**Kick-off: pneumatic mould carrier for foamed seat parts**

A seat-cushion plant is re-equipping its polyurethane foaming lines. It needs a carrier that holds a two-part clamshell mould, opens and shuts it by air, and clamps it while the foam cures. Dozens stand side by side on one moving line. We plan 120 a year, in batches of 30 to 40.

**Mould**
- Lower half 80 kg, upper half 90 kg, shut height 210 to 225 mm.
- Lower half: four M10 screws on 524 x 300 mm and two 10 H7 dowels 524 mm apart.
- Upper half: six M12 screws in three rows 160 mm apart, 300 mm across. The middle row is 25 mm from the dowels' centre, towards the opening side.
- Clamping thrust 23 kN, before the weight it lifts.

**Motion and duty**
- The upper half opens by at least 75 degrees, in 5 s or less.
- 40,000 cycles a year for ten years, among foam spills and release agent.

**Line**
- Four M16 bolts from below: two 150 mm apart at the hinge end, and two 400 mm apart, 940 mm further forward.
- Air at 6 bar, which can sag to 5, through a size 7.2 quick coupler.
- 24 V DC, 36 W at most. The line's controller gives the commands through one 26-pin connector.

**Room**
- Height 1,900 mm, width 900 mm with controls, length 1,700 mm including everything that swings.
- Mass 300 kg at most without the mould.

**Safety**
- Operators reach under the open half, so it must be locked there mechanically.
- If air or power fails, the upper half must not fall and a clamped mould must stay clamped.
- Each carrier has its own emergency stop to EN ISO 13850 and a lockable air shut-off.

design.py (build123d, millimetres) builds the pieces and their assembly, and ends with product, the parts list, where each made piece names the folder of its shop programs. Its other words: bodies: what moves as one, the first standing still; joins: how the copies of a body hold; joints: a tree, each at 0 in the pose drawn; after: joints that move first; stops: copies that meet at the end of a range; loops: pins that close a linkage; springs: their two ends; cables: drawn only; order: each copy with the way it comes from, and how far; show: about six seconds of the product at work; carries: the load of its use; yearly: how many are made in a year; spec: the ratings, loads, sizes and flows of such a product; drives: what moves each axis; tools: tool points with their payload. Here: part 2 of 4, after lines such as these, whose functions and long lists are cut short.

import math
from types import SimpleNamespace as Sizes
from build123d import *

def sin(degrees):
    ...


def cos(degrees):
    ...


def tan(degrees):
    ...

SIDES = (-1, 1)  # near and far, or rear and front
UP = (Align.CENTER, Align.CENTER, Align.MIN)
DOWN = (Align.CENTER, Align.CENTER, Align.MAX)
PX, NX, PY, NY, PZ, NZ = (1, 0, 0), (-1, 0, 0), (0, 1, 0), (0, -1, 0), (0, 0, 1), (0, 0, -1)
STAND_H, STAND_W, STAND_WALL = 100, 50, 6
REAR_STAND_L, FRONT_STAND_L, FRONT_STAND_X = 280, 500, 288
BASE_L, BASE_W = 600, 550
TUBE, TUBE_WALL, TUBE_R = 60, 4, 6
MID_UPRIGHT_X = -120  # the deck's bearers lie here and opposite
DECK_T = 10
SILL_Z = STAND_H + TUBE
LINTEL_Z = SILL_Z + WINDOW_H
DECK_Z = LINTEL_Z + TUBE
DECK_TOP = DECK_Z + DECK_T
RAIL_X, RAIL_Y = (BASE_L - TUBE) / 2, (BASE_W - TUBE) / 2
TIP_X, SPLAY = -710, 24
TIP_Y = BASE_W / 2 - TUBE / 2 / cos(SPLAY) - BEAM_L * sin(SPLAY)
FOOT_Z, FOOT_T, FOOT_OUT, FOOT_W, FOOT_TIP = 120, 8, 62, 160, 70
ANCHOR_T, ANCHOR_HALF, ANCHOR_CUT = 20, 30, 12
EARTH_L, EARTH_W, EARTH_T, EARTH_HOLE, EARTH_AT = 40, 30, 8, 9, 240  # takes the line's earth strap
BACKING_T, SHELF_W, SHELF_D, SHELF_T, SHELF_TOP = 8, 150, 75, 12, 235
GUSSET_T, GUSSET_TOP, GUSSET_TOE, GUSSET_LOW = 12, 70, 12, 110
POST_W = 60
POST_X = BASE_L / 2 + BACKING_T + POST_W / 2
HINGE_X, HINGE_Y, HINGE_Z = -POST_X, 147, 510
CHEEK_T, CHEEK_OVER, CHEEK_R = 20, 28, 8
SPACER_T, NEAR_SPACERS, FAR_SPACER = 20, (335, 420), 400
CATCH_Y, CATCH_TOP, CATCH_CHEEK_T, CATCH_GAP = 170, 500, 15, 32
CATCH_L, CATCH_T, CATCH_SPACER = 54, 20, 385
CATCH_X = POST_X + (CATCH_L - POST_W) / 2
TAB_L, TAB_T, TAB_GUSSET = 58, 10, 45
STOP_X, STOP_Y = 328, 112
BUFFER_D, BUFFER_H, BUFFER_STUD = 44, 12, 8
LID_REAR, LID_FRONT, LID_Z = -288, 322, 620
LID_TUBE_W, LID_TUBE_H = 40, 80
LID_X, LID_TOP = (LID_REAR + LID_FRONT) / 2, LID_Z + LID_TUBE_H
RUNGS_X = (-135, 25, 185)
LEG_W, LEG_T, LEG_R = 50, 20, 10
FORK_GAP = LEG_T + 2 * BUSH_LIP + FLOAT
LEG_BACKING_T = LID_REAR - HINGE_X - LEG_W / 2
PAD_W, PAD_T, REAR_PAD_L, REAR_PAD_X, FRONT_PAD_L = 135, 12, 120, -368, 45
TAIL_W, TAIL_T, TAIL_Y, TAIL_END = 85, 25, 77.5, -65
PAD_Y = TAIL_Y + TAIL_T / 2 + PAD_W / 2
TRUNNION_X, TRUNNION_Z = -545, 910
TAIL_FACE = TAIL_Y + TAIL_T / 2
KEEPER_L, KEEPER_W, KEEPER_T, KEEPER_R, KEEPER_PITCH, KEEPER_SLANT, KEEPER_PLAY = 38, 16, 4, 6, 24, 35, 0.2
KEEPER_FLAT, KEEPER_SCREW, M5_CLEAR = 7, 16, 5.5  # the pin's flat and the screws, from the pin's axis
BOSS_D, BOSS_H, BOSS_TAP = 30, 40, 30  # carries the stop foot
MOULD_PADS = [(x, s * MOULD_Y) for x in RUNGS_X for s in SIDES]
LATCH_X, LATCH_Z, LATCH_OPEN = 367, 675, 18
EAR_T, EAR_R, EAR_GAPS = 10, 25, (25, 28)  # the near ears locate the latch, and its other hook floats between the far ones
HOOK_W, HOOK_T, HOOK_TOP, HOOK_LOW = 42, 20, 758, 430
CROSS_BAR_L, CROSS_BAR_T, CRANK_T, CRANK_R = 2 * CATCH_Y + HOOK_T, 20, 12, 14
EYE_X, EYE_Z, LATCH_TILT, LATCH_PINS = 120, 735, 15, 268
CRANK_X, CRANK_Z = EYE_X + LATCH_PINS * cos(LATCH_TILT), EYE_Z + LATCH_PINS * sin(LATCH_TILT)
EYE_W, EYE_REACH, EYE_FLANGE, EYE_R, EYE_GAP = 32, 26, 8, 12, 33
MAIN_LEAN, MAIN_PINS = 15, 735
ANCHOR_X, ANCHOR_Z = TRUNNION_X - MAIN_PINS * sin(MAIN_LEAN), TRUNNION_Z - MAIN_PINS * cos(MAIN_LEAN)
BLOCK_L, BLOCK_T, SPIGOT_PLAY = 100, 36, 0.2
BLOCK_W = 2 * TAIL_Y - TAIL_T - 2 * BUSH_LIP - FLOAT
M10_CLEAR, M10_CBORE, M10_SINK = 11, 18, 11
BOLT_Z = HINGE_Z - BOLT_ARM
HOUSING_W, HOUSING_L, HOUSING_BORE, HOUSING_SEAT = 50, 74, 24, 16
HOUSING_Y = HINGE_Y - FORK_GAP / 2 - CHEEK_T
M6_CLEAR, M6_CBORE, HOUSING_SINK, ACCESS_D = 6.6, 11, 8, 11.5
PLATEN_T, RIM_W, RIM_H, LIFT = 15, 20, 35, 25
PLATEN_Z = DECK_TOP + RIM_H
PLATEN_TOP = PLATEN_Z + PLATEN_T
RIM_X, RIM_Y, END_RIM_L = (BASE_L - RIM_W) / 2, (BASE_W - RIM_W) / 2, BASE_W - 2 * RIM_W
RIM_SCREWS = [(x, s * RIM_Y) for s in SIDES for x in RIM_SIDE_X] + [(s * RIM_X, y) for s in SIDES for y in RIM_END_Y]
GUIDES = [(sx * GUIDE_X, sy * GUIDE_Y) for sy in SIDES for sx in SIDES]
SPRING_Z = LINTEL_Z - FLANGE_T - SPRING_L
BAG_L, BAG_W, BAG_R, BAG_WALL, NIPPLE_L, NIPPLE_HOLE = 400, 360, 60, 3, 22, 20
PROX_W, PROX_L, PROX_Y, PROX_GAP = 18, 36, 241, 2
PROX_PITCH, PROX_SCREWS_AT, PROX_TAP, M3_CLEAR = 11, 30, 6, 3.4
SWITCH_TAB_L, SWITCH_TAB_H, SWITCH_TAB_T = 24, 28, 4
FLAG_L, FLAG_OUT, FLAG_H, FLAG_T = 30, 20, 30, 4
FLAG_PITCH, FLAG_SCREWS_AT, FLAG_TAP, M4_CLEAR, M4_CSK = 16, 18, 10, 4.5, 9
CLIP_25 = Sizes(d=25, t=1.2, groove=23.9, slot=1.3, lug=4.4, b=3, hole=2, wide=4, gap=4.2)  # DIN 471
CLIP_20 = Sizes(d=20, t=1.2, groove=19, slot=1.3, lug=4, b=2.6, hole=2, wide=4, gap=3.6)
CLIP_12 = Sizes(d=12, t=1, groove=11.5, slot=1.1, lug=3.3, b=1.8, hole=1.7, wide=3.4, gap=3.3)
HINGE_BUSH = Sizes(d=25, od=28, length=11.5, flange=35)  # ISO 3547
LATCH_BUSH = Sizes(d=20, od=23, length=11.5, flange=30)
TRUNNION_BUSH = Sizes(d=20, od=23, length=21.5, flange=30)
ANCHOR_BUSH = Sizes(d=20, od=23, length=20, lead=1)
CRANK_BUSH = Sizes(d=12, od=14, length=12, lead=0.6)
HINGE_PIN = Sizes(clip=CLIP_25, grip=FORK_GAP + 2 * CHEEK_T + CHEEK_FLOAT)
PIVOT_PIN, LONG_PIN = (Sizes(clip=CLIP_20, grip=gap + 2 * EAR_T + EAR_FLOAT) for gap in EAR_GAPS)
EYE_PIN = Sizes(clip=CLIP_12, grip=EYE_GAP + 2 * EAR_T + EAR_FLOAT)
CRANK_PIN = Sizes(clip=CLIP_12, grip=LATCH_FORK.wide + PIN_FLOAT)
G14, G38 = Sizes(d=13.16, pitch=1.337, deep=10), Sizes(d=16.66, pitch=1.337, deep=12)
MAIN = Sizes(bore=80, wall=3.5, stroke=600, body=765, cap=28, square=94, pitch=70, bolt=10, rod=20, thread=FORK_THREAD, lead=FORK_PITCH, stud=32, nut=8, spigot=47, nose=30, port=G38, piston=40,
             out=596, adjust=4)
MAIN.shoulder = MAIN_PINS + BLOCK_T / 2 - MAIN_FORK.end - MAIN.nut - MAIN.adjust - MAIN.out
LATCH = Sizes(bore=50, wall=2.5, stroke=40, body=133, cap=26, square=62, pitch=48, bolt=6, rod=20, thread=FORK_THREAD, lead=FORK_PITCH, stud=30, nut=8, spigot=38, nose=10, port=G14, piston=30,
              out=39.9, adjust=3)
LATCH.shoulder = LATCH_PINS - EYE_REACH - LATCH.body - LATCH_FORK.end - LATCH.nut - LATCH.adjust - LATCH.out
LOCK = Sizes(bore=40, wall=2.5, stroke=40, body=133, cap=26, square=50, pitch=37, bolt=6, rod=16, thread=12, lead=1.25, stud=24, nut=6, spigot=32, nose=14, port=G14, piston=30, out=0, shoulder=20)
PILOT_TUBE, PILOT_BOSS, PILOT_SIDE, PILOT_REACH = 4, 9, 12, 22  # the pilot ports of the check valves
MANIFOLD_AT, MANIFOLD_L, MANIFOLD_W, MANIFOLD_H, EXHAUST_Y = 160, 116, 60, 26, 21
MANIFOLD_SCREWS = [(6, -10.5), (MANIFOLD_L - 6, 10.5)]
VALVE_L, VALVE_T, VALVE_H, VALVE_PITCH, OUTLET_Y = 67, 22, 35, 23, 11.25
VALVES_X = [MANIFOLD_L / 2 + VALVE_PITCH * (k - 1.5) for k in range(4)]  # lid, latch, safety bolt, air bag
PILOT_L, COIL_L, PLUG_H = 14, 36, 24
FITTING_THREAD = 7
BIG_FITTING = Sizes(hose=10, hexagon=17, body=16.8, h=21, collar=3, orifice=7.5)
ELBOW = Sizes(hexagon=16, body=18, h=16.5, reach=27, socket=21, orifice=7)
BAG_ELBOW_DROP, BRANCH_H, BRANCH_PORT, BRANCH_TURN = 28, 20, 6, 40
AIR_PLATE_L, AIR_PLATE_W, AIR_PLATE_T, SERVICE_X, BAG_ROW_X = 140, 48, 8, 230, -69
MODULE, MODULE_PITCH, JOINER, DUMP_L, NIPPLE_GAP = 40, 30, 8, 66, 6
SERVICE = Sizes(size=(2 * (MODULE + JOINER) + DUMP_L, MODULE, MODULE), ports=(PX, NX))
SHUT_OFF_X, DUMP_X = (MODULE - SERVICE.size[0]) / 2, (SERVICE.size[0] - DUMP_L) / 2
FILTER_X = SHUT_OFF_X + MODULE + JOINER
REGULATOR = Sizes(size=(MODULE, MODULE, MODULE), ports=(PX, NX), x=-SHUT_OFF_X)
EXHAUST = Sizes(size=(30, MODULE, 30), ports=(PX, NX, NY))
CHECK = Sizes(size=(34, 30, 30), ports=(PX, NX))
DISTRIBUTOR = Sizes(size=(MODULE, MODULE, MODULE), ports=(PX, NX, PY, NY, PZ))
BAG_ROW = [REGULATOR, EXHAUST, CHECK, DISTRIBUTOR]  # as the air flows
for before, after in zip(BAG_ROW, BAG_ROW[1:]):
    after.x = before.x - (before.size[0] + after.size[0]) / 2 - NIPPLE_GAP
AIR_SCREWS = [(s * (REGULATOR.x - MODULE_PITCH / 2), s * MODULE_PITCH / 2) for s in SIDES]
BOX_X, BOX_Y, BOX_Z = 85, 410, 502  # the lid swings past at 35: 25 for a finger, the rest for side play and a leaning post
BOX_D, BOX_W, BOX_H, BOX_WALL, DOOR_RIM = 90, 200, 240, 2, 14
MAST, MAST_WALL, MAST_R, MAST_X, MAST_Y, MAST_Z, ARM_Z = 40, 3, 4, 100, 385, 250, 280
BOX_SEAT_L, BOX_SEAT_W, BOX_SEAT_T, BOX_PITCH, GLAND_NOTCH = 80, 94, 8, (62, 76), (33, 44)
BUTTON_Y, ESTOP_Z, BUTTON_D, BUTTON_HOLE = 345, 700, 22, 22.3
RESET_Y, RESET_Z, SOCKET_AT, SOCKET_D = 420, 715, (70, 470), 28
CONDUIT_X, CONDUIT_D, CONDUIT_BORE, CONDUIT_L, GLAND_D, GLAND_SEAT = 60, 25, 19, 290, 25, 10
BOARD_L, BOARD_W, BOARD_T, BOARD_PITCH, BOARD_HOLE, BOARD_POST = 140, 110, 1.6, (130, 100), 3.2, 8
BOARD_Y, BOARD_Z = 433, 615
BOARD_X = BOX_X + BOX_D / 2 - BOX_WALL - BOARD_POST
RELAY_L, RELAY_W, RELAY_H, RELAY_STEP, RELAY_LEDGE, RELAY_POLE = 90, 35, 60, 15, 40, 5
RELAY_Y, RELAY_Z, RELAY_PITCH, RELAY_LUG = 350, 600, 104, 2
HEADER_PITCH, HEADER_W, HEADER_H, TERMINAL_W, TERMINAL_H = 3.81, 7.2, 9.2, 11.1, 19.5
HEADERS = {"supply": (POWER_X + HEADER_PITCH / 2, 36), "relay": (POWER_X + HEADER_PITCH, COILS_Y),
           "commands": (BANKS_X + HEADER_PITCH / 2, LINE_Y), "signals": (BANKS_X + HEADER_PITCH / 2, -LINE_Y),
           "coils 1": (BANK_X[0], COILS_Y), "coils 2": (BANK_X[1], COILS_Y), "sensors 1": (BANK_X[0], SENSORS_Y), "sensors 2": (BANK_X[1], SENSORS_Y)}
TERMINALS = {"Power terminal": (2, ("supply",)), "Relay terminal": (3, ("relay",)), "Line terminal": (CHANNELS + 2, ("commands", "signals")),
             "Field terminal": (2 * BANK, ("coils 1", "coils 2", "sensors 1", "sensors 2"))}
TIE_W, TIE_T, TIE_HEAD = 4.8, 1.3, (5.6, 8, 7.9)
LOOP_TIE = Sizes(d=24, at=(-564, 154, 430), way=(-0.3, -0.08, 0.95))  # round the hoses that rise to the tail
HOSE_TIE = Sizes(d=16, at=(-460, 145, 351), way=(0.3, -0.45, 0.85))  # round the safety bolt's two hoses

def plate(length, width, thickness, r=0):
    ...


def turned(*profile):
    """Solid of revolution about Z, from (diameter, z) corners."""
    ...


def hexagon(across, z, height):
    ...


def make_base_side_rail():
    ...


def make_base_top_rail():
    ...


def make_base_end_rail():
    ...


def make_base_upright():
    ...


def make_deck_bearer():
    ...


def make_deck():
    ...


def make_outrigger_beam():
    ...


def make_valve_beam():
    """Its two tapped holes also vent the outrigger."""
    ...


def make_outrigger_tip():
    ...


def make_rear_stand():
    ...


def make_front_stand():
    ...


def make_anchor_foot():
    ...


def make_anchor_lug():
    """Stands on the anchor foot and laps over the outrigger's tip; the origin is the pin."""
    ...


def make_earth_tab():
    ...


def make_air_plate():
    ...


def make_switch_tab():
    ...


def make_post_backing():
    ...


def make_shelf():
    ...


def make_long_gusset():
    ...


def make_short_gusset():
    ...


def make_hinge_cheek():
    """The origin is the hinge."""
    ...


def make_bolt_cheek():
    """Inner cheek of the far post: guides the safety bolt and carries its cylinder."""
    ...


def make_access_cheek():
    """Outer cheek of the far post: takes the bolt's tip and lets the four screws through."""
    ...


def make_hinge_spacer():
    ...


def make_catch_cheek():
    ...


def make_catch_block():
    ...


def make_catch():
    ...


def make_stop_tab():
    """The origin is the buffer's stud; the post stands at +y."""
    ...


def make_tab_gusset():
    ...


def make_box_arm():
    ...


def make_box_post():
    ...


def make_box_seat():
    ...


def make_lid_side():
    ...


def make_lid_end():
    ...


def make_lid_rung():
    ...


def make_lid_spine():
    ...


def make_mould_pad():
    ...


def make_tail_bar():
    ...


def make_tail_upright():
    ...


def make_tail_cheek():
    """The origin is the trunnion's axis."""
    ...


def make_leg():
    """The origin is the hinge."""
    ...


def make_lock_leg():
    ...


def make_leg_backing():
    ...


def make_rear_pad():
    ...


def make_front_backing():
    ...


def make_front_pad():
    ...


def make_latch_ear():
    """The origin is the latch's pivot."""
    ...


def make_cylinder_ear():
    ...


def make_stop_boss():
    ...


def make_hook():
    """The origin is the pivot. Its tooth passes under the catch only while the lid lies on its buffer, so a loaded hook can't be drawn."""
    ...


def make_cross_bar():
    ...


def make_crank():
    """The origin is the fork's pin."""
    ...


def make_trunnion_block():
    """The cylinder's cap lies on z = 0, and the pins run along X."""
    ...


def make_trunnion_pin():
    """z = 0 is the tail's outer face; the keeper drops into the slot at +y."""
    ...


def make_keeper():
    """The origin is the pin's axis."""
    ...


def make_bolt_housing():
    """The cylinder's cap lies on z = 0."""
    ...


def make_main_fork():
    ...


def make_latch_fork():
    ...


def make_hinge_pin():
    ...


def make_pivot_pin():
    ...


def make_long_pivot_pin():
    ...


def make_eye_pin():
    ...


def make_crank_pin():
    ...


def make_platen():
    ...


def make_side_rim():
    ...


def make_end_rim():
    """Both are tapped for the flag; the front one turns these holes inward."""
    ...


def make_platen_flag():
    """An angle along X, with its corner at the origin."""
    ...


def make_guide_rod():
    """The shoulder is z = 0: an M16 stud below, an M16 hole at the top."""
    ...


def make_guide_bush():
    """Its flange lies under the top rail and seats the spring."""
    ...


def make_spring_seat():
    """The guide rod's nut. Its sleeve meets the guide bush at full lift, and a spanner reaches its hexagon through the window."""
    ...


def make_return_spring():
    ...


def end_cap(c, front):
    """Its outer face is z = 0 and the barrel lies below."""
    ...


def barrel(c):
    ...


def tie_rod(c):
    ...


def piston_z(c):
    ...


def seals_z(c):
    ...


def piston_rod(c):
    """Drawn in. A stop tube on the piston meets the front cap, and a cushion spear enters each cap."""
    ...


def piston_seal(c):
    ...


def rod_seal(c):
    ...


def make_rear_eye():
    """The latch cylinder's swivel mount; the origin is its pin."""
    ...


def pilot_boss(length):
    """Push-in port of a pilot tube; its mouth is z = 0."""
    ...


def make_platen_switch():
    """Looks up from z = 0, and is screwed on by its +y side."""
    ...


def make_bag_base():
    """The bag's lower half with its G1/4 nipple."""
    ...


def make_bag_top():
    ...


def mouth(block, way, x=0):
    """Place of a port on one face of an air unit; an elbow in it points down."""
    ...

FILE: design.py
def air_block(block, screws=()):
    """Body of an air unit with G1/4 ports, about its middle: the air runs along X, Y is up and the back is -z."""
    with BuildPart() as body:
        Box(*block.size)
        fillet(body.edges().filter_by(Axis.X), 2)
        for way in block.ports:
            with Locations(mouth(block, way)):
                Hole(G14.d / 2, G14.deep)
                Hole(3.5, mouth(block, way).position.length + 2)
        for screw in screws:
            with Locations(screw):
                Hole(M4_CLEAR / 2)
    return body.part


MODULE_SCREWS = [(-s * MODULE_PITCH / 2, s * MODULE_PITCH / 2) for s in SIDES]
SERVICE_VENTS = [mouth(SERVICE, NY, x) for x in (SHUT_OFF_X, DUMP_X)]
KNOB_SEAT, BOWL_SEAT = mouth(SERVICE, PY, SHUT_OFF_X), mouth(SERVICE, NY, FILTER_X)
BOWL_THREAD, BOWL_NECK, SPINDLE_D, SPINDLE_H = 33, 8, 8, 10


def make_service_unit():
    """Shut-off valve, filter head, and soft-start and dump valve, with a joiner between each two."""
    with BuildPart() as unit:
        add(air_block(SERVICE, AIR_SCREWS))
        with BuildSketch(*[Plane.YZ.offset(x + MODULE / 2) for x in (SHUT_OFF_X, FILTER_X)]):
            Rectangle(MODULE, MODULE)
            RectangleRounded(MODULE - 8, MODULE - 8, 4, mode=Mode.SUBTRACT)
        extrude(amount=JOINER, mode=Mode.SUBTRACT)
        with Locations(*SERVICE_VENTS):
            Hole(G14.d / 2, G14.deep)
        with Locations(BOWL_SEAT):
            Hole(BOWL_THREAD / 2, BOWL_NECK)
        with Locations(KNOB_SEAT):
            Cylinder(SPINDLE_D / 2, SPINDLE_H, align=UP)
    return unit.part


def make_shut_off_knob():
    with BuildPart() as knob:
        Cylinder(16, 12, align=UP)
        Box(36, 8, 28, align=UP)
        with Locations(Location((10, 0, 20), (90, 0, 0))):
            Hole(3.5)  # for a padlock
        Cylinder(SPINDLE_D / 2, SPINDLE_H, align=UP, mode=Mode.SUBTRACT)
    return knob.part


def make_filter_bowl():
    """With its drain."""
    return turned((0, 62), (26, 62), (29, 56), (29, -BOWL_NECK), (BOWL_THREAD, -BOWL_NECK), (BOWL_THREAD, 0), (36, 0), (36, 58), (28, 66), (10, 66), (10, 78), (0, 78))


DUMP_COIL_H, DUMP_PLUG = 30, 42


def make_dump_coil():
    """Stands on the valve, with its plug toward -y."""
    with BuildPart() as coil:
        add(plate(COIL_L, VALVE_T, DUMP_COIL_H, 2))
        with Locations(Location((0, -VALVE_T / 2, DUMP_COIL_H / 2), (90, 0, 0))):
            add(plate(COIL_L - 8, VALVE_T - 2, PLUG_H, 3))
            Cylinder(6, DUMP_PLUG - VALVE_T / 2, align=UP)
    return coil.part


def make_regulator():
    with BuildPart() as regulator:
        add(air_block(REGULATOR, MODULE_SCREWS))
        with Locations(mouth(REGULATOR, PY)):
            add(turned((0, 0), (26, 0), (26, 26), (22, 30), (0, 30)))  # knob
    return regulator.part


def make_quick_exhaust():
    return air_block(EXHAUST)


CHECK_PILOT = mouth(CHECK, NY) * Pos(0, 0, 14)


def make_bag_check():
    with BuildPart() as valve:
        add(air_block(CHECK))
        with Locations(CHECK_PILOT):
            add(pilot_boss(14))
        with Locations(mouth(CHECK, PY)):
            Cylinder(5, 6, align=UP)  # release button
    return valve.part


def make_distributor():
    return air_block(DISTRIBUTOR, MODULE_SCREWS)


def port_stub():
    return turned((0, -FITTING_THREAD), (G14.d - 1.6, -FITTING_THREAD), (G14.d, 0.8 - FITTING_THREAD), (G14.d, 0), (0, 0))


SWITCH_L = 34


def make_pressure_switch():
    with BuildPart() as switch:
        add(port_stub())
        add(hexagon(22, 0, 8))
        Cylinder(10, SWITCH_L, align=UP)
    return switch.part


def make_relief_valve():
    """Keeps the bag under 3 bar, whatever the regulator does."""
    with BuildPart() as valve:
        add(port_stub())
        add(hexagon(17, 0, 8))
        add(turned((0, 8), (16, 8), (16, 34), (12, 38), (6, 38), (6, 44), (0, 44)))
        with Locations(Location((0, 0, 15), (90, 0, 0))):
            Cylinder(3, 16, mode=Mode.SUBTRACT)  # blow-off holes
    return valve.part


def make_silencer():
    with BuildPart() as silencer:
        add(port_stub())
        add(hexagon(16, 0, 5))
        add(turned((0, 5), (14, 5), (9, 20), (0, 21)))
    return silencer.part


def make_bag_gauge():
    neck, face = 8, 32
    with BuildPart() as gauge:
        add(port_stub())
        Box(14, 14, neck, align=UP)
        add(turned((0, neck), (49, neck), (49, face + 3.5), (45, face + 3.5), (45, face), (0, face)))
        with BuildSketch(Plane.XY.offset(face)):
            with PolarLocations(18, 9, -135, 270, endpoint=True):
                Rectangle(5, 0.8)
        extrude(amount=-0.3, mode=Mode.SUBTRACT)
        with Locations(Location((0, 0, face), (0, 0, -135))):
            Box(17, 1.2, 1.5, align=(Align.MIN, Align.CENTER, Align.MIN))  # needle
            Cylinder(2.5, 1.5, align=UP)
    return gauge.part


def make_double_nipple():
    with BuildPart() as nipple:
        add(hexagon(17, 0, NIPPLE_GAP))
        with Locations((0, 0, 0), Location((0, 0, NIPPLE_GAP), (180, 0, 0))):
            add(port_stub())
        Hole(ELBOW.orifice / 2)
    return nipple.part


def make_pilot_branch():
    """Screws in under a fitting, and gives a pilot tube its pressure at -x."""
    with BuildPart() as branch:
        add(port_stub())
        add(hexagon(17, 0, BRANCH_H))
        with Locations(Location((-PILOT_REACH, 0, BRANCH_PORT), (0, -90, 0))):
            add(pilot_boss(PILOT_REACH))
            Hole(1.25, PILOT_REACH)
        Hole(ELBOW.orifice / 2)
        with Locations((0, 0, BRANCH_H)):
            Hole(G14.d / 2, G14.deep)
    return branch.part


def elbow_body(h):
    """The swivel of an elbow: rises to h, and takes a 10 mm hose from +x."""
    with BuildPart() as swivel:
        add(turned((0, 0), (ELBOW.hexagon - 1, 0), (ELBOW.hexagon - 1, h + 5), (ELBOW.hexagon - 5, h + 7), (0, h + 7)))
        with Locations(Location((ELBOW.reach, 0, h), (0, 90, 0))):
            Cylinder(ELBOW.body / 2, ELBOW.reach, align=DOWN)
            Hole(BIG_FITTING.hose / 2 + 0.1, ELBOW.socket)
            Hole(ELBOW.orifice / 2 - 0.5, ELBOW.reach)
    return swivel.part


def make_elbow():
    with BuildPart() as elbow:
        add(elbow_body(ELBOW.h))
        add(port_stub())
        add(hexagon(ELBOW.hexagon, 0, 5.5))
        with Locations((0, 0, ELBOW.h + 4)):
            Hole(ELBOW.orifice / 2, ELBOW.h + 4 + FITTING_THREAD)
    return elbow.part


BAG_ELBOW_THREAD = NIPPLE_L - DECK_T + 2


def make_bag_elbow():
    """Screws onto the bag's nipple, and holds it in the deck."""
    with BuildPart() as elbow:
        add(elbow_body(BAG_ELBOW_DROP))
        add(hexagon(24, 0, BAG_ELBOW_THREAD + 2))
        Cylinder(G14.d / 2, BAG_ELBOW_THREAD, align=UP, mode=Mode.SUBTRACT)
        Cylinder(ELBOW.orifice / 2, BAG_ELBOW_DROP + 4, align=UP, mode=Mode.SUBTRACT)
    return elbow.part


def fitting(f):
    """Straight push-in fitting, G1/4."""
    with BuildPart() as body:
        add(port_stub())
        add(turned((0, 0), (f.body, 0), (f.body, f.h - 0.6), (f.body - 1.2, f.h), (0, f.h)))
        add(hexagon(f.hexagon, 0, 5.5))
        Hole(f.orifice / 2)
        with Locations((0, 0, f.h)):
            Cylinder(f.hose / 2 + 0.1, f.h - f.collar, align=DOWN, mode=Mode.SUBTRACT)
            Cylinder(f.hose / 2 + 1, 6, align=DOWN, mode=Mode.SUBTRACT)  # room for the collar's sleeve
    return body.part


def fitting_collar(f):
    top = f.h + f.collar
    return turned((f.hose + 0.2, f.h - 4.5), (f.hose + 1.9, f.h - 4.5), (f.hose + 1.9, f.h + 1.1), (f.hose + 4, f.h + 1.1), (f.hose + 4, top - 0.3), (f.hose + 3.4, top), (f.hose + 0.2, top))


def make_air_inlet():
    """Plug for the line's quick coupler, nominal size 7.2."""
    with BuildPart() as inlet:
        add(port_stub())
        add(hexagon(17, 0, 6))
        add(turned((0, 6), (12, 6), (12, 14), (9.5, 16), (9.5, 19), (12, 21), (12, 22), (10, 23), (10, 28), (0, 28)))
        Hole(7.2 / 2)
    return inlet.part


def make_manifold():
    with BuildPart() as manifold:
        Box(MANIFOLD_L, MANIFOLD_W, MANIFOLD_H, align=(Align.MIN, Align.CENTER, Align.MIN))
        with Locations(*MANIFOLD_SCREWS):
            Hole(4.5 / 2)
        with Locations(*[Location((0, y, MANIFOLD_H / 2), (0, -90, 0)) for y in (-EXHAUST_Y, 0, EXHAUST_Y)]):
            Cylinder(G14.d / 2, G14.deep, align=DOWN, mode=Mode.SUBTRACT)
            Cylinder(4, MANIFOLD_L - 12, align=DOWN, mode=Mode.SUBTRACT)  # supply and exhaust galleries
        with Locations(*[(x, y, MANIFOLD_H) for x in VALVES_X for y in (-EXHAUST_Y, 0, EXHAUST_Y)]):
            Hole(3, MANIFOLD_H / 2)
    return manifold.part


def make_valve_body():
    with BuildPart() as valve:
        Box(VALVE_T, VALVE_L, VALVE_H, align=UP)
        with Locations(*[(0, s * OUTLET_Y, VALVE_H) for s in SIDES]):
            Hole(G14.d / 2, G14.deep)
            Hole(3, VALVE_H / 2)
        with Locations(*[(0, y, VALVE_H / 2) for y in (-EXHAUST_Y, 0, EXHAUST_Y)]):
            Hole(3, VALVE_H / 2)
        with Locations(Location((0, 0, VALVE_H / 2 - 2), (90, 0, 0))):
            Cylinder(5, VALVE_L - 8, mode=Mode.SUBTRACT)  # the spool's bore
        with Locations(*[(s * 6, s * 28, VALVE_H) for s in SIDES]):
            Cylinder(2.7, 3, align=UP)  # its two screws
    return valve.part


PLUG_Y, PLUG_TOP = VALVE_L / 2 + PILOT_L + COIL_L / 2, VALVE_H + PLUG_H - 3


def make_valve_coil():
    """Pilot block, coil and plug at the valve's +y end."""
    with BuildPart() as coil:
        with Locations((0, (VALVE_L + PILOT_L) / 2, 0)):
            add(plate(VALVE_T, PILOT_L, VALVE_H, 1.5))
        with Locations((0, PLUG_Y, 3)):
            Box(VALVE_T - 0.5, COIL_L, VALVE_H - 6, align=UP)
        with Locations((0, PLUG_Y, VALVE_H - 3)):
            add(plate(VALVE_T - 2, COIL_L - 8, PLUG_H - 6, 3))
            Cylinder(6, PLUG_H, align=UP)
        with Locations(Location((0, PLUG_Y + COIL_L / 2, VALVE_H / 2), (-90, 0, 0))):
            Cylinder(7, 5, align=UP)  # coil nut
    return coil.part


# ---------------------------------------------------------------- bought: control box
DOOR_W, DOOR_H = BOX_W - 2 * DOOR_RIM, BOX_H - 2 * DOOR_RIM
BOX_SCREWS = [(sx * BOX_PITCH[0] / 2, MAST_Y - BOX_Y + sy * BOX_PITCH[1] / 2) for sx in SIDES for sy in SIDES]
BOARD_SCREWS = [(BOARD_Y + sy * BOARD_PITCH[1] / 2, BOARD_Z + sz * BOARD_PITCH[0] / 2) for sy in SIDES for sz in SIDES]
RELAY_SCREWS = [(RELAY_Y, RELAY_Z + s * RELAY_PITCH / 2) for s in SIDES]
BOX_NUT = 7


def make_box_shell():
    """Stands on z = 0 and opens toward -x."""
    with BuildPart() as shell:
        Box(BOX_D, BOX_W, BOX_H, align=UP)
        fillet(shell.edges().filter_by(Axis.X), 3)
        with Locations((0, 0, BOX_H / 2)):
            Box(BOX_D - 2 * BOX_WALL, BOX_W - 2 * BOX_WALL, BOX_H - 2 * BOX_WALL, mode=Mode.SUBTRACT)
        with BuildSketch(Plane.YZ.offset(-BOX_D / 2)):
            with Locations((0, BOX_H / 2)):
                RectangleRounded(DOOR_W, DOOR_H, 6)
        extrude(amount=BOX_WALL, mode=Mode.SUBTRACT)
        with BuildSketch(Plane.YZ.offset(BOX_WALL - BOX_D / 2)):  # the lip that the door shuts on
            with Locations((0, BOX_H / 2)):
                Rectangle(DOOR_W + 8, DOOR_H + 8)
                Rectangle(DOOR_W - 12, DOOR_H - 12, mode=Mode.SUBTRACT)
        extrude(amount=BOX_WALL)
        with Locations(*BOX_SCREWS):
            Cylinder(5.5, BOX_NUT, align=UP)  # weld nuts M6
            Cylinder(3, BOX_NUT, align=UP, mode=Mode.SUBTRACT)
        with Locations(*[Location((BOARD_X - BOX_X, y - BOX_Y, z - BOX_Z), (0, 90, 0)) for y, z in BOARD_SCREWS + RELAY_SCREWS]):
            Cylinder(3, BOARD_POST, align=UP)  # standoffs M3
            Cylinder(1.5, BOARD_POST - 1, align=UP, mode=Mode.SUBTRACT)
        for (x, y), d in [((CONDUIT_X, MAST_Y), GLAND_D), (SOCKET_AT, SOCKET_D)]:
            with Locations((x - BOX_X, y - BOX_Y, 0)):
                Cylinder(d / 2 + 0.15, BOX_WALL, align=UP, mode=Mode.SUBTRACT)
        with Locations((0, BUTTON_Y - BOX_Y, BOX_H), Location((0, BOX_W / 2, ESTOP_Z - BOX_Z), (-90, 0, 0)), Location((BOX_D / 2, RESET_Y - BOX_Y, RESET_Z - BOX_Z), (0, 90, 0))):
            Cylinder(BUTTON_HOLE / 2, BOX_WALL, align=DOWN, mode=Mode.SUBTRACT)
    return shell.part


def make_box_door():
    """Lifts off, and has a flush lock; the lock's cam and the door's hooks and gasket are left out."""
    with BuildPart() as door:
        add(plate(DOOR_W - 4, DOOR_H - 4, BOX_WALL, 5))
        with Locations((DOOR_W / 2 - 45, 0, BOX_WALL)):
            add(plate(24, 70, 3, 3))
            with Locations((0, -20, 3)):
                Cylinder(7, 2, align=UP)
            with Locations((0, 10, 3)):
                Box(14, 36, 1, align=DOWN, mode=Mode.SUBTRACT)
    return door.part


def panel_nut(d):
    with BuildPart() as nut:
        add(hexagon(d + 5, -BOX_WALL - 5, 5))
        Hole(d / 2)
    return nut.part


BEZEL_H, BUTTON_DEEP = 11, 47


def make_button_body():
    """22 mm panel button with its contact block."""
    with BuildPart() as body:
        add(turned((0, -BUTTON_DEEP), (BUTTON_D - 2, -BUTTON_DEEP), (BUTTON_D - 2, -14), (BUTTON_D, -14), (BUTTON_D, 0), (29.5, 0), (29.5, BEZEL_H - 2), (26, BEZEL_H), (0, BEZEL_H)))
    return body.part


def make_button_cap():
    with BuildPart() as cap:
        with Locations((0, 0, BEZEL_H)):
            Cylinder(12, 9, align=UP)
        fillet(cap.edges().sort_by(Axis.Z)[-1], 2)
    return cap.part


def make_stop_head():
    with BuildPart() as head:
        with Locations((0, 0, BEZEL_H + 9)):
            Cylinder(20, 19, align=UP)
        fillet(head.edges().sort_by(Axis.Z)[-1], 9)
        with Locations((0, 0, BEZEL_H)):
            Cylinder(9, 9, align=UP)
    return head.part


def make_safety_relay():
    """Stands on z = 0, with a row of six terminals at each end."""
    with BuildPart() as relay:
        with BuildSketch():
            SlotCenterToCenter(RELAY_PITCH, 10)
            with GridLocations(RELAY_PITCH, 0, 2, 1):
                Circle(BOARD_HOLE / 2, mode=Mode.SUBTRACT)
        extrude(amount=RELAY_LUG)
        Box(RELAY_L, RELAY_W, RELAY_LEDGE, align=UP)
        Box(RELAY_L - 2 * RELAY_STEP, RELAY_W, RELAY_H, align=UP)
        with Locations((0, 0, RELAY_LEDGE)):
            with GridLocations(RELAY_L - RELAY_STEP, RELAY_POLE, 2, 6):
                Box(2.6, 3, 8, align=DOWN, mode=Mode.SUBTRACT)
    return relay.part


def make_cable_gland():
    """Its cap grips the conduit."""
    with BuildPart() as gland:
        add(turned((0, -9), (GLAND_D, -9), (GLAND_D, 0), (31, 0), (31, 24), (28, 28), (0, 28)))
        add(hexagon(32, 0, 6))
        add(hexagon(32, 10, 10))
        Hole(CONDUIT_BORE / 2)
        with Locations((0, 0, GLAND_SEAT)):
            Cylinder(CONDUIT_D / 2, 28, align=UP, mode=Mode.SUBTRACT)
    return gland.part


def make_conduit():
    """Its ribs are left out."""
    return turned((CONDUIT_BORE, 0), (CONDUIT_D, 0), (CONDUIT_D, CONDUIT_L), (CONDUIT_BORE, CONDUIT_L))


SOCKET_IN = 16


def make_line_socket():
    with BuildPart() as socket:
        add(turned((0, -SOCKET_IN), (22, -SOCKET_IN), (22, -9), (SOCKET_D, -9), (SOCKET_D, 0), (34, 0), (34, 3), (SOCKET_D, 3), (SOCKET_D, 16), (24, 16), (24, 4), (0, 4)))
        with Locations((0, 0, 4)):
            for radius, count in [(2.2, 3), (5.5, 9), (8.8, 14)]:
                with PolarLocations(radius, count):
                    Cylinder(0.5, 8, align=UP)
        with Locations((11.5, 0, 4)):
            Box(2, 2, 12, align=UP)  # key
    return socket.part


def terminal(name):
    """Upright board header with its keyed screw plug pushed in; the wires enter from above."""
    poles = TERMINALS[name][0]
    length = poles * HEADER_PITCH
    with BuildPart() as block:
        Box(length + 1.4, HEADER_W, HEADER_H, align=UP)
        with Locations((0, 0, HEADER_H)):
            Box(length + 0.8, TERMINAL_W, TERMINAL_H - HEADER_H, align=UP)
        with Locations((0, 0, TERMINAL_H)):
            with GridLocations(HEADER_PITCH, 0, poles, 1):
                Box(2.6, 3, 6, align=DOWN, mode=Mode.SUBTRACT)
        with Locations(Location((0, TERMINAL_W / 2, TERMINAL_H - 3), (-90, 0, 0))):
            with GridLocations(HEADER_PITCH, 0, poles, 1):
                Cylinder(1.4, 2, align=DOWN, mode=Mode.SUBTRACT)  # clamping screws
    return block.part


# ---------------------------------------------------------------- bought: fasteners, bushes, stop
def cap_screw(d, length):
    """ISO 4762."""
    head, key = {3: (5.5, 2.5), 4: (7, 3), 5: (8.5, 4), 6: (10, 5), 10: (16, 8)}[d]
    with BuildPart() as screw:
        add(turned((0, -length), (0.8 * d, -length), (d, 0.1 * d - length), (d, 0), (head, 0), (head, 0.9 * d), (head - 0.18 * d, d), (0, d)))
        add(hexagon(key, 0.45 * d, d), mode=Mode.SUBTRACT)
    return screw.part


def flat_screw(d, length):
    """ISO 10642."""
    head, key = {4: (8.96, 2.5), 6: (13.44, 4), 16: (33.6, 10)}[d]
    with BuildPart() as screw:
        add(turned((0, -length), (0.8 * d, -length), (d, 0.1 * d - length), (d, (d - head) / 2), (head, 0), (0, 0)))
        add(hexagon(key, -0.35 * d, d), mode=Mode.SUBTRACT)
    return screw.part


def make_board_screw():
    """ISO 7045 M3 x 6."""
    with BuildPart() as screw:
        add(turned((0, -6), (2.3, -6), (3, -5.6), (3, 0), (5.6, 0), (5.6, 1.1), (3.2, 2.4), (0, 2.4)))
        with Locations((0, 0, 2.4)):
            Box(2.8, 0.6, 2, mode=Mode.SUBTRACT)
            Box(0.6, 2.8, 2, mode=Mode.SUBTRACT)
    return screw.part


def hex_nut(d, height):
    across = {12: 18, 16: 24}[d]
    corner = across / cos(30)
    with BuildPart() as nut:
        add(turned((d, 0), (across, 0), (corner + 0.1, across / 16), (corner + 0.1, height - across / 16), (across, height), (d, height)))
        add(hexagon(across, 0, height), mode=Mode.INTERSECT)
    return nut.part


def circlip(c):
    inner, across = c.groove / 2, c.gap / 2 + c.wide / 2
    with BuildPart() as ring:
        with BuildSketch():
            with Locations((0, 0.2 * c.b)):
                Circle(inner + 0.8 * c.b)
            with Locations((-across, -0.6 * inner), (across, -0.6 * inner)):
                Rectangle(c.wide, inner + c.lug, align=(Align.CENTER, Align.MAX))
            Circle(inner + c.lug, mode=Mode.INTERSECT)
            Circle(inner, mode=Mode.SUBTRACT)
            Rectangle(c.gap, inner + 2 * c.lug, align=(Align.CENTER, Align.MAX), mode=Mode.SUBTRACT)
            down = math.sqrt((inner + c.lug - c.hole) ** 2 - across**2)
            with Locations((-across, -down), (across, -down)):
                Circle(c.hole / 2, mode=Mode.SUBTRACT)
        extrude(amount=c.t)
    return ring.part


def bush(b):
    """Flanged; the housing's face is z = 0, and the bush goes down into it."""
    lip = (b.od - b.d) / 2
    low = lip - b.length
    return turned((b.d, low), (b.od - 0.4, low), (b.od, low + 0.6), (b.od, 0), (b.flange, 0), (b.flange, lip), (b.d + 1, lip), (b.d, lip - 0.5))


def wrapped_bush(b):
    """Stands on z = 0, with its joint at -y."""
    nose, mouth = b.od - 2 * b.lead * tan(20), (b.od - b.d) / 10
    with BuildPart() as sleeve:
        add(turned((b.d, mouth), (b.d + 2 * mouth, 0), (nose, 0), (b.od, b.lead), (b.od, b.length - b.lead), (nose, b.length), (b.d + 2 * mouth, b.length), (b.d, b.length - mouth)))
        with Locations((0, -b.od / 2, 0)):
            Box(0.1 + 0.008 * b.od, b.od, b.length, align=UP, mode=Mode.SUBTRACT)
    return sleeve.part


def make_buffer():
    return turned((0, -TAB_T), (BUFFER_STUD, -TAB_T), (BUFFER_STUD, 0), (BUFFER_D, 0), (BUFFER_D, BUFFER_H - 2), (BUFFER_D - 4, BUFFER_H), (0, BUFFER_H))


STOP_FOOT_H, STOP_FOOT_L = 28, 93


def make_stop_foot():
    with BuildPart() as foot:
        add(turned((0, 0), (40, 0), (40, 5), (30, 14), (14, 20), (12, 20), (12, STOP_FOOT_L), (0, STOP_FOOT_L)))
        add(hexagon(14, 19, STOP_FOOT_H - 19))
    return foot.part


def cable_tie(t):
    """Drawn tight round a member that runs along Z, and a bundle on its +x side."""
    x, y = t.w / 2, t.h / 2
    with BuildPart() as tie:
        with BuildSketch() as inside:
            Polygon((-x, -y), (x, -y), (x + t.out, -t.half), (x + t.out, t.half), (x, y), (-x, y), align=None)
            if t.r:
                fillet(inside.vertices(), t.r)
        with BuildSketch() as strap:
            offset(inside.sketch, TIE_T)
            add(inside.sketch, mode=Mode.SUBTRACT)
        extrude(strap.sketch, amount=TIE_W / 2, both=True)
        with Locations((x + t.out, 0, 0)):
            Box(*TIE_HEAD, align=(Align.MIN, Align.CENTER, Align.CENTER))
    return tie.part


def ring_tie(t):
    """Drawn tight round a free bundle that runs along Z."""
    with BuildPart() as tie:
        add(turned((t.d, -TIE_W / 2), (t.d + 2 * TIE_T, -TIE_W / 2), (t.d + 2 * TIE_T, TIE_W / 2), (t.d, TIE_W / 2)))
        with Locations((t.d / 2 + TIE_T / 4, 0, 0)):
            Box(*TIE_HEAD, align=(Align.MIN, Align.CENTER, Align.CENTER))
    return tie.part


# ---------------------------------------------------------------- places
def at(origin, x=(1, 0, 0), z=(0, 0, 1)):
    return Location(Plane(origin, x_dir=x, z_dir=z))


def upright(x, y, z, thickness, way=1):
    """A plate on edge, centred on y: its X along the carrier (way) and its Y up."""
    return at((x, y + way * thickness / 2, z), (way, 0, 0), (0, -way, 0))


def across(x, y, z, way):
    """Z along the carrier's y."""
    return at((x, y, z), (-way, 0, 0), (0, way, 0))


def spot(place, x=0, y=0, z=0):
    return tuple((place * Pos(x, y, z)).position)


def way_of(place, x=0, y=0, z=1):
    return tuple((place * Pos(x, y, z)).position - place.position)


MAIN_AT = at((TRUNNION_X, 0, TRUNNION_Z), (0, -1, 0), (-sin(MAIN_LEAN), 0, -cos(MAIN_LEAN))) * Pos(0, 0, -BLOCK_T / 2)
KEEPERS = [across(TRUNNION_X, s * TAIL_FACE, TRUNNION_Z, s) * Rot(0, 0, s * KEEPER_SLANT) for s in SIDES]
EYE_AT = at((EYE_X, 0, EYE_Z), (0, 1, 0), (cos(LATCH_TILT), 0, sin(LATCH_TILT)))
LATCH_AT = EYE_AT * Pos(0, 0, EYE_REACH + LATCH.body)
LOCK_AT = at((HINGE_X, HOUSING_Y - HOUSING_L, BOLT_Z), (0, 0, -1), (0, 1, 0))
BEAM_AT = {s: at((TIP_X + TUBE / 2, s * TIP_Y, STAND_H + TUBE / 2), (cos(SPLAY), s * sin(SPLAY), 0), (0, 0, s)) for s in SIDES}
MANIFOLD = BEAM_AT[1] * Pos(MANIFOLD_AT, 0, TUBE / 2)
VALVES = [MANIFOLD * Pos(x, 0, MANIFOLD_H) for x in VALVES_X]
OUTLETS = [valve * Pos(0, s * OUTLET_Y, VALVE_H) for valve in VALVES for s in SIDES]
COILS = [valve * Rot(0, 0, turn) for valve in VALVES for turn in (180, 0)]
GALLERY = [MANIFOLD * Location((0, y, MANIFOLD_H / 2), (0, -90, 0)) for y in (-EXHAUST_Y, 0, EXHAUST_Y)]
BRANCHES = [outlet * Rot(0, 0, -s * BRANCH_TURN) for s, outlet in zip(SIDES, OUTLETS)]
BRANCHED = [branch * Pos(0, 0, BRANCH_H) for branch in BRANCHES]
BIG_FITTINGS = [*BRANCHED, OUTLETS[6], GALLERY[1]]
AIR_PLATES = [across(x, BASE_W / 2, LINTEL_Z + TUBE / 2, 1) for x in (SERVICE_X, BAG_ROW_X)]
SERVICE_AT, BAG_ROW_AT = (place * Pos(0, 0, AIR_PLATE_T + MODULE / 2) for place in AIR_PLATES)
REGULATOR_AT, EXHAUST_AT, CHECK_AT, DISTRIBUTOR_AT = (BAG_ROW_AT * Pos(block.x, 0, 0) for block in BAG_ROW)
NIPPLES = [BAG_ROW_AT * mouth(block, NX, block.x) for block in BAG_ROW[:-1]]
GAUGE_PORT, SWITCH_PORT, RELIEF_PORT = (DISTRIBUTOR_AT * mouth(DISTRIBUTOR, way) for way in (PZ, PY, NY))
INLET, DUMP_COIL_AT = SERVICE_AT * mouth(SERVICE, NX), SERVICE_AT * mouth(SERVICE, PY, DUMP_X)
ELBOWS = [SERVICE_AT * mouth(SERVICE, PX), REGULATOR_AT * mouth(REGULATOR, PX), DISTRIBUTOR_AT * mouth(DISTRIBUTOR, NX)]
BAG_ELBOW_AT = at((0, 0, DECK_Z), PY, NZ)
SILENCERS = [GALLERY[0], GALLERY[2], EXHAUST_AT * mouth(EXHAUST, NY), *(SERVICE_AT * vent for vent in SERVICE_VENTS)]
PROX_AT = Pos(-(BASE_L + SWITCH_TAB_L) / 2, PROX_Y, DECK_TOP)
SWITCH_TAB_AT = PROX_AT * across(0, PROX_W / 2, -PROX_SCREWS_AT, 1)
FLAG_AT = at((-BASE_L / 2, PROX_Y, DECK_TOP + PROX_GAP), PY)
START_AT = Pos(BOX_X, BUTTON_Y, BOX_Z + BOX_H)
ESTOP_AT = across(BOX_X, BOX_Y + BOX_W / 2, ESTOP_Z, 1)
RESET_AT = at((BOX_X + BOX_D / 2, RESET_Y, RESET_Z), PY, PX)
GLAND_AT = at((CONDUIT_X, MAST_Y, BOX_Z), PY, NZ)
SOCKET = Location((*SOCKET_AT, BOX_Z), (180, 0, 0))
BOARD_AT, RELAY_AT = at((BOARD_X, BOARD_Y, BOARD_Z), PZ, NX), at((BOARD_X, RELAY_Y, RELAY_Z), PZ, NX)
LOOP_TIE_AT, HOSE_TIE_AT = (Location(Plane(tie.at, x_dir=Vector(PY).cross(Vector(tie.way)), z_dir=tie.way)) for tie in (LOOP_TIE, HOSE_TIE))
POSTS = [(-1, s * HINGE_Y) for s in SIDES] + [(1, s * CATCH_Y) for s in SIDES]  # end of the base, and y
GUSSET_Y = (SHELF_W - GUSSET_T) / 2
LONG_GUSSETS = [(-1, s * (HINGE_Y - GUSSET_Y)) for s in SIDES] + [(1, s * CATCH_Y + k * GUSSET_Y) for s in SIDES for k in SIDES]
CHEEK_Y = (FORK_GAP + CHEEK_T) / 2
TAB_Y = CATCH_Y - CATCH_GAP / 2 - CATCH_CHEEK_T
PINS = [(HINGE_PIN, HINGE_X, s * HINGE_Y, HINGE_Z) for s in SIDES] + [(PIVOT_PIN, LATCH_X, -CATCH_Y, LATCH_Z), (LONG_PIN, LATCH_X, CATCH_Y, LATCH_Z)]
PINS += [(PIVOT_PIN, ANCHOR_X, 0, ANCHOR_Z), (EYE_PIN, EYE_X, 0, EYE_Z), (CRANK_PIN, CRANK_X, 0, CRANK_Z)]


def pins(size):
    return [across(x, y, z, 1) for pin, x, y, z in PINS if pin is size]


def clips(size):
    return [across(x, y + s * pin.grip / 2, z, s) for pin, x, y, z in PINS if pin.clip is size for s in SIDES]


def terminals(name):
    return [BOARD_AT * Pos(*HEADERS[key], BOARD_T) for key in TERMINALS[name][1]]


def corners(c):
    return [Pos(sx * c.pitch / 2, sy * c.pitch / 2) for sy in SIDES for sx in SIDES]


def rear_cap(c):
    return Location((0, 0, -c.body), (0, 180, 0))


def port(c, front, turn):
    """Place of a speed controller; turn 0 sends its hose along +x, 90 toward the rear cap."""
    return Location((0, c.square / 2, -c.cap / 2 if front else c.cap / 2 - c.body), (-90, 0, 0)) * Rot(0, 0, turn)

def reed(c, front):
    """Place of a reed switch, beside the piston at one end of its stroke."""
    z = piston_z(c) + c.piston / 2 + (c.stroke if front else 0)
    return Pos(-c.pitch / 2, c.pitch / 2, z) * Rot(0, 0, 135)


BIG_THROTTLES = [MAIN_AT * port(MAIN, True, -135), MAIN_AT * port(MAIN, False, -95)]
SMALL_THROTTLES = [LATCH_AT * port(LATCH, True, 75), LATCH_AT * port(LATCH, False, 90), LOCK_AT * port(LOCK, True, -70), LOCK_AT * port(LOCK, False, -110)]
BIG_REEDS = [MAIN_AT * reed(MAIN, front) for front in (True, False)]
SMALL_REEDS = [LATCH_AT * Rot(0, 0, -90) * reed(LATCH, front) for front in (True, False)] + [LOCK_AT * reed(LOCK, True), LOCK_AT * Rot(0, 0, -90) * reed(LOCK, False)]

if __name__ == "__main__":
    LID_MID = LID_Z + LID_TUBE_H / 2
    assembly = Compound(children=[
        *[at((0, s * RAIL_Y, STAND_H + TUBE / 2), (-s, 0, 0)) * make_base_side_rail() for s in SIDES],  # Base side rail
        *[at((0, s * RAIL_Y, LINTEL_Z + TUBE / 2), (-s, 0, 0)) * make_base_top_rail() for s in SIDES],  # Base top rail
        *[at((s * RAIL_X, 0, z + TUBE / 2), (0, s, 0)) * make_base_end_rail() for z in (STAND_H, LINTEL_Z) for s in SIDES],  # Base end rail
        *[at((x, s * RAIL_Y, SILL_Z), (0, 0, 1), (0, s, 0)) * make_base_upright() for s in SIDES for x in (-RAIL_X, MID_UPRIGHT_X, RAIL_X)],  # Base upright
        *[at((-s * MID_UPRIGHT_X, 0, LINTEL_Z + TUBE / 2), (0, 1, 0)) * make_deck_bearer() for s in SIDES],  # Deck bearer
        Pos(0, 0, DECK_Z) * make_deck(),  # Deck-1
        BEAM_AT[-1] * make_outrigger_beam(),  # Outrigger beam-1
        BEAM_AT[1] * make_valve_beam(),  # Valve beam-1
        at((TIP_X + TUBE / 2, 0, STAND_H + TUBE / 2), (0, -1, 0)) * make_outrigger_tip(),  # Outrigger tip-1
        at((TIP_X, 0, STAND_H / 2), (0, 1, 0), (1, 0, 0)) * make_rear_stand(),  # Rear stand-1
        at((FRONT_STAND_X, 0, STAND_H / 2), (0, -1, 0), (-1, 0, 0)) * make_front_stand(),  # Front stand-1
        Pos(TIP_X, 0, FOOT_Z) * make_anchor_foot(),  # Anchor foot-1
        upright(ANCHOR_X, 0, ANCHOR_Z, ANCHOR_T) * make_anchor_lug(),  # Anchor lug-1
        BEAM_AT[1] * Pos(EARTH_AT, -(TUBE + EARTH_L) / 2, TUBE_R - TUBE / 2) * make_earth_tab(),  # Earth tab-1
        *[place * make_air_plate() for place in AIR_PLATES],  # Air plate
        SWITCH_TAB_AT * make_switch_tab(),  # Switch tab-1
        *[at((e * BASE_L / 2, y, (SHELF_TOP + DECK_Z) / 2), (0, e, 0), (e, 0, 0)) * make_post_backing() for e, y in POSTS],  # Post backing
        *[at((e * BASE_L / 2, y, SHELF_TOP - SHELF_T), (e, 0, 0)) * make_shelf() for e, y in POSTS],  # Shelf
        *[upright(e * BASE_L / 2, y, SHELF_TOP - SHELF_T, GUSSET_T, e) * make_long_gusset() for e, y in LONG_GUSSETS],  # Long gusset
        *[upright(-BASE_L / 2, s * (HINGE_Y + GUSSET_Y), SHELF_TOP - SHELF_T, GUSSET_T, -1) * make_short_gusset() for s in SIDES],  # Short gusset
        *[upright(HINGE_X, -HINGE_Y + s * CHEEK_Y, HINGE_Z, CHEEK_T) * make_hinge_cheek() for s in SIDES],  # Hinge cheek
        upright(HINGE_X, HINGE_Y - CHEEK_Y, HINGE_Z, CHEEK_T, -1) * make_bolt_cheek(),  # Bolt cheek-1
        upright(HINGE_X, HINGE_Y + CHEEK_Y, HINGE_Z, CHEEK_T, -1) * make_access_cheek(),  # Access cheek-1
        *[Pos(HINGE_X, y, z) * make_hinge_spacer() for y, z in [(-HINGE_Y, NEAR_SPACERS[0]), (-HINGE_Y, NEAR_SPACERS[1]), (HINGE_Y, FAR_SPACER)]],  # Hinge spacer
        *[upright(POST_X, s * CATCH_Y + k * (CATCH_GAP + CATCH_CHEEK_T) / 2, (SHELF_TOP + CATCH_TOP) / 2, CATCH_CHEEK_T) * make_catch_cheek() for s in SIDES for k in SIDES],  # Catch cheek
        *[Pos(CATCH_X, s * CATCH_Y, CATCH_SPACER) * make_catch_block() for s in SIDES],  # Catch block
        *[Pos(CATCH_X, s * CATCH_Y, CATCH_TOP - CATCH_T) * make_catch() for s in SIDES],  # Catch
        *[at((STOP_X, s * STOP_Y, CATCH_TOP - TAB_T), (s, 0, 0)) * make_stop_tab() for s in SIDES],  # Stop tab
        *[at((POST_X - POST_W / 2 + 2 + (s + 1) * TAB_T / 2, s * TAB_Y, CATCH_TOP - TAB_T), (0, -s, 0), (-s, 0, 0)) * make_tab_gusset() for s in SIDES],  # Tab gusset
        at((MAST_X, BASE_W / 2, ARM_Z), (0, 1, 0)) * make_box_arm(),  # Box arm-1
        at((MAST_X, MAST_Y, MAST_Z), (0, 0, 1), (1, 0, 0)) * make_box_post(),  # Box post-1
        Pos(BOX_X, MAST_Y, BOX_Z - BOX_SEAT_T) * make_box_seat(),  # Box seat-1

        *[at((LID_X, s * (BASE_W - LID_TUBE_W) / 2, LID_MID), (-s, 0, 0)) * make_lid_side() for s in SIDES],  # Lid side
        *[at((x - s * LID_TUBE_W / 2, 0, LID_MID), (0, s, 0)) * make_lid_end() for s, x in zip(SIDES, (LID_REAR, LID_FRONT))],  # Lid end
        *[at((x, 0, LID_MID), (0, 1, 0)) * make_lid_rung() for x in RUNGS_X],  # Lid rung
        Pos(RUNGS_X[1] + LID_TUBE_W / 2, 0, LID_MID) * make_lid_spine(),  # Lid spine-1
        *[at((x, y, LID_Z), PY, NZ) * make_mould_pad() for x, y in MOULD_PADS],  # Mould pad
        *[upright(TRUNNION_X, s * TAIL_Y, LID_TOP + TAIL_W / 2, 0) * make_tail_bar() for s in SIDES],  # Tail bar
        *[at((TRUNNION_X, s * TAIL_Y, LID_TOP + TAIL_W / 2), (0, 0, 1), (0, -1, 0)) * make_tail_upright() for s in SIDES],  # Tail upright
        *[at((LID_REAR - LEG_BACKING_T / 2, s * PAD_Y, LID_MID), (0, 1, 0), (1, 0, 0)) * make_leg_backing() for s in SIDES],  # Leg backing
        *[Pos(REAR_PAD_X + REAR_PAD_L / 2, s * PAD_Y, LID_TOP) * make_rear_pad() for s in SIDES],  # Rear pad
        upright(HINGE_X, -HINGE_Y, HINGE_Z, LEG_T) * make_leg(),  # Leg-1
        upright(HINGE_X, HINGE_Y, HINGE_Z, LEG_T) * make_lock_leg(),  # Lock leg-1
        *[at((LID_FRONT, s * PAD_Y, LID_MID), (0, 1, 0), (1, 0, 0)) * make_front_backing() for s in SIDES],  # Front backing
        *[Pos(LID_FRONT - LID_TUBE_W + 3 + FRONT_PAD_L / 2, s * PAD_Y, LID_TOP) * make_front_pad() for s in SIDES],  # Front pad
        *[upright(LATCH_X, s * CATCH_Y + k * (gap + EAR_T) / 2, LATCH_Z, EAR_T) * make_latch_ear() for s, gap in zip(SIDES, EAR_GAPS) for k in SIDES],  # Latch ear
        *[upright(EYE_X, s * (EYE_GAP + EAR_T) / 2, EYE_Z, EAR_T) * make_cylinder_ear() for s in SIDES],  # Cylinder ear
        Pos(STOP_X, -STOP_Y, LID_Z - BOSS_H) * make_stop_boss(),  # Stop boss-1
        Pos(STOP_X, -STOP_Y, CATCH_TOP + BUFFER_H) * make_stop_foot(),  # Stop foot-1
        Pos(STOP_X, -STOP_Y, LID_Z - BOSS_H - 6) * hex_nut(12, 6),  # Foot nut-1
        Pos(STOP_X, -STOP_Y, CATCH_TOP) * make_buffer(),  # Buffer-1
        *[upright(TRUNNION_X, s * TAIL_Y, TRUNNION_Z, TAIL_T) * make_tail_cheek() for s in SIDES],  # Tail cheek
        *[place * make_trunnion_pin() for place in KEEPERS],  # Trunnion pin
        *[place * make_keeper() for place in KEEPERS],  # Keeper
        *[place * Pos(s * KEEPER_PITCH / 2, KEEPER_SCREW, KEEPER_T) * cap_screw(5, 12) for place in KEEPERS for s in SIDES],  # Keeper screw

        *[upright(LATCH_X, s * CATCH_Y, LATCH_Z, HOOK_T) * make_hook() for s in SIDES],  # Hook
        at((LATCH_X, 0, HOOK_TOP + CROSS_BAR_T / 2), (0, 1, 0)) * make_cross_bar(),  # Cross bar-1
        upright(CRANK_X, 0, CRANK_Z, CRANK_T) * make_crank(),  # Crank-1

        *[across(HINGE_X, s * HINGE_Y + k * LEG_T / 2, HINGE_Z, k) * bush(HINGE_BUSH) for s in SIDES for k in SIDES],  # Hinge bush
        *[across(LATCH_X, s * CATCH_Y + k * HOOK_T / 2, LATCH_Z, k) * bush(LATCH_BUSH) for s in SIDES for k in SIDES],  # Latch bush
        *[across(TRUNNION_X, s * BLOCK_W / 2, TRUNNION_Z, s) * bush(TRUNNION_BUSH) for s in SIDES],  # Trunnion bush
        at((ANCHOR_X, -ANCHOR_T / 2, ANCHOR_Z), (0, 0, 1), (0, 1, 0)) * wrapped_bush(ANCHOR_BUSH),  # Anchor bush-1
        across(CRANK_X, -CRANK_T / 2, CRANK_Z, 1) * wrapped_bush(CRANK_BUSH),  # Crank bush-1
        *[place * make_hinge_pin() for place in pins(HINGE_PIN)],  # Hinge pin
        *[place * make_pivot_pin() for place in pins(PIVOT_PIN)],  # Pivot pin
        *[place * make_long_pivot_pin() for place in pins(LONG_PIN)],  # Long pivot pin
        *[place * make_eye_pin() for place in pins(EYE_PIN)],  # Eye pin
        *[place * make_crank_pin() for place in pins(CRANK_PIN)],  # Crank pin
        *[place * circlip(CLIP_25) for place in clips(CLIP_25)],  # Hinge circlip
        *[place * circlip(CLIP_20) for place in clips(CLIP_20)],  # Pivot circlip
        *[place * circlip(CLIP_12) for place in clips(CLIP_12)],  # Small circlip

        Pos(0, 0, PLATEN_Z) * make_platen(),  # Platen-1
        *[Pos(0, s * RIM_Y, DECK_TOP + RIM_H / 2) * make_side_rim() for s in SIDES],  # Side rim
        *[at((s * RIM_X, 0, DECK_TOP + RIM_H / 2), (0, 1, 0)) * make_end_rim() for s in SIDES],  # End rim
        *[Pos(x, y, PLATEN_TOP - 0.03) * flat_screw(6, 30) for x, y in RIM_SCREWS],  # Rim screw
        *[Pos(x, y, PLATEN_TOP - 0.2) * flat_screw(16, 40) for x, y in GUIDES],  # Guide screw
        FLAG_AT * make_platen_flag(),  # Platen flag-1
        *[FLAG_AT * Location((s * FLAG_PITCH / 2, FLAG_T - 0.02, FLAG_SCREWS_AT), (-90, 0, 0)) * flat_screw(4, 12) for s in SIDES],  # Flag screw
        PROX_AT * make_platen_switch(),  # Platen switch-1
        *[SWITCH_TAB_AT * Pos(s * PROX_PITCH / 2, 0, SWITCH_TAB_T) * cap_screw(3, 8) for s in SIDES],  # Switch screw
        *[Pos(x, y, SPRING_Z) * make_guide_rod() for x, y in GUIDES],  # Guide rod
        *[Pos(x, y, LINTEL_Z) * make_guide_bush() for x, y in GUIDES],  # Guide bush
        *[Pos(x, y, SPRING_Z) * make_return_spring() for x, y in GUIDES],  # Return spring
        *[Pos(x, y, SPRING_Z) * make_spring_seat() for x, y in GUIDES],  # Spring seat
        Pos(0, 0, DECK_TOP) * make_bag_base(),  # Air bag base-1
        Pos(0, 0, PLATEN_Z) * make_bag_top(),  # Air bag top-1

        MAIN_AT * make_trunnion_block(),  # Trunnion block-1
        *[MAIN_AT * corner * Pos(0, 0, BLOCK_T - M10_SINK) * cap_screw(10, 40) for corner in corners(MAIN)],  # Trunnion screw
        MAIN_AT * end_cap(MAIN, True),  # Main cylinder front cap-1
        MAIN_AT * rear_cap(MAIN) * end_cap(MAIN, False),  # Main cylinder rear cap-1
        MAIN_AT * barrel(MAIN),  # Main cylinder barrel-1
        *[MAIN_AT * corner * tie_rod(MAIN) for corner in corners(MAIN)],  # Main cylinder tie rod
        MAIN_AT * rod_seal(MAIN),  # Main cylinder rod seal-1
        MAIN_AT * Pos(0, 0, MAIN.out) * piston_rod(MAIN),  # Main cylinder rod-1
        *[MAIN_AT * Pos(0, 0, MAIN.out + z) * piston_seal(MAIN) for z in seals_z(MAIN)],  # Main cylinder piston seal
        MAIN_AT * Pos(0, 0, MAIN.out + MAIN.shoulder + MAIN.adjust) * hex_nut(MAIN.thread, MAIN.nut),  # Main rod nut-1
        MAIN_AT * Pos(0, 0, MAIN_PINS + BLOCK_T / 2) * make_main_fork(),  # Main fork-1

        EYE_AT * make_rear_eye(),  # Latch cylinder eye-1
        *[EYE_AT * corner * Location((0, 0, EYE_REACH - EYE_FLANGE), (180, 0, 0)) * cap_screw(6, 20) for corner in corners(LATCH)],  # Eye screw
        LATCH_AT * end_cap(LATCH, True),  # Latch cylinder front cap-1
        LATCH_AT * rear_cap(LATCH) * end_cap(LATCH, False),  # Latch cylinder rear cap-1
        LATCH_AT * barrel(LATCH),  # Latch cylinder barrel-1
        *[LATCH_AT * corner * tie_rod(LATCH) for corner in corners(LATCH)],  # Latch cylinder tie rod
        LATCH_AT * rod_seal(LATCH),  # Latch cylinder rod seal-1
        LATCH_AT * Pos(0, 0, LATCH.out) * piston_rod(LATCH),  # Latch cylinder rod-1
        *[LATCH_AT * Pos(0, 0, LATCH.out + z) * piston_seal(LATCH) for z in seals_z(LATCH)],  # Latch cylinder piston seal
        LATCH_AT * Pos(0, 0, LATCH.out + LATCH.shoulder + LATCH.adjust) * hex_nut(LATCH.thread, LATCH.nut),  # Latch rod nut-1
        EYE_AT * Pos(0, 0, LATCH_PINS) * make_latch_fork(),  # Latch fork-1

        LOCK_AT * make_bolt_housing(),  # Bolt housing-1
        *[LOCK_AT * corner * Pos(0, 0, HOUSING_L + CHEEK_T - HOUSING_SINK) * cap_screw(6, 100) for corner in corners(LOCK)],  # Housing screw
        LOCK_AT * end_cap(LOCK, True),  # Bolt cylinder front cap-1
        LOCK_AT * rear_cap(LOCK) * end_cap(LOCK, False),  # Bolt cylinder rear cap-1
        LOCK_AT * barrel(LOCK),  # Bolt cylinder barrel-1
        *[LOCK_AT * corner * tie_rod(LOCK) for corner in corners(LOCK)],  # Bolt cylinder tie rod
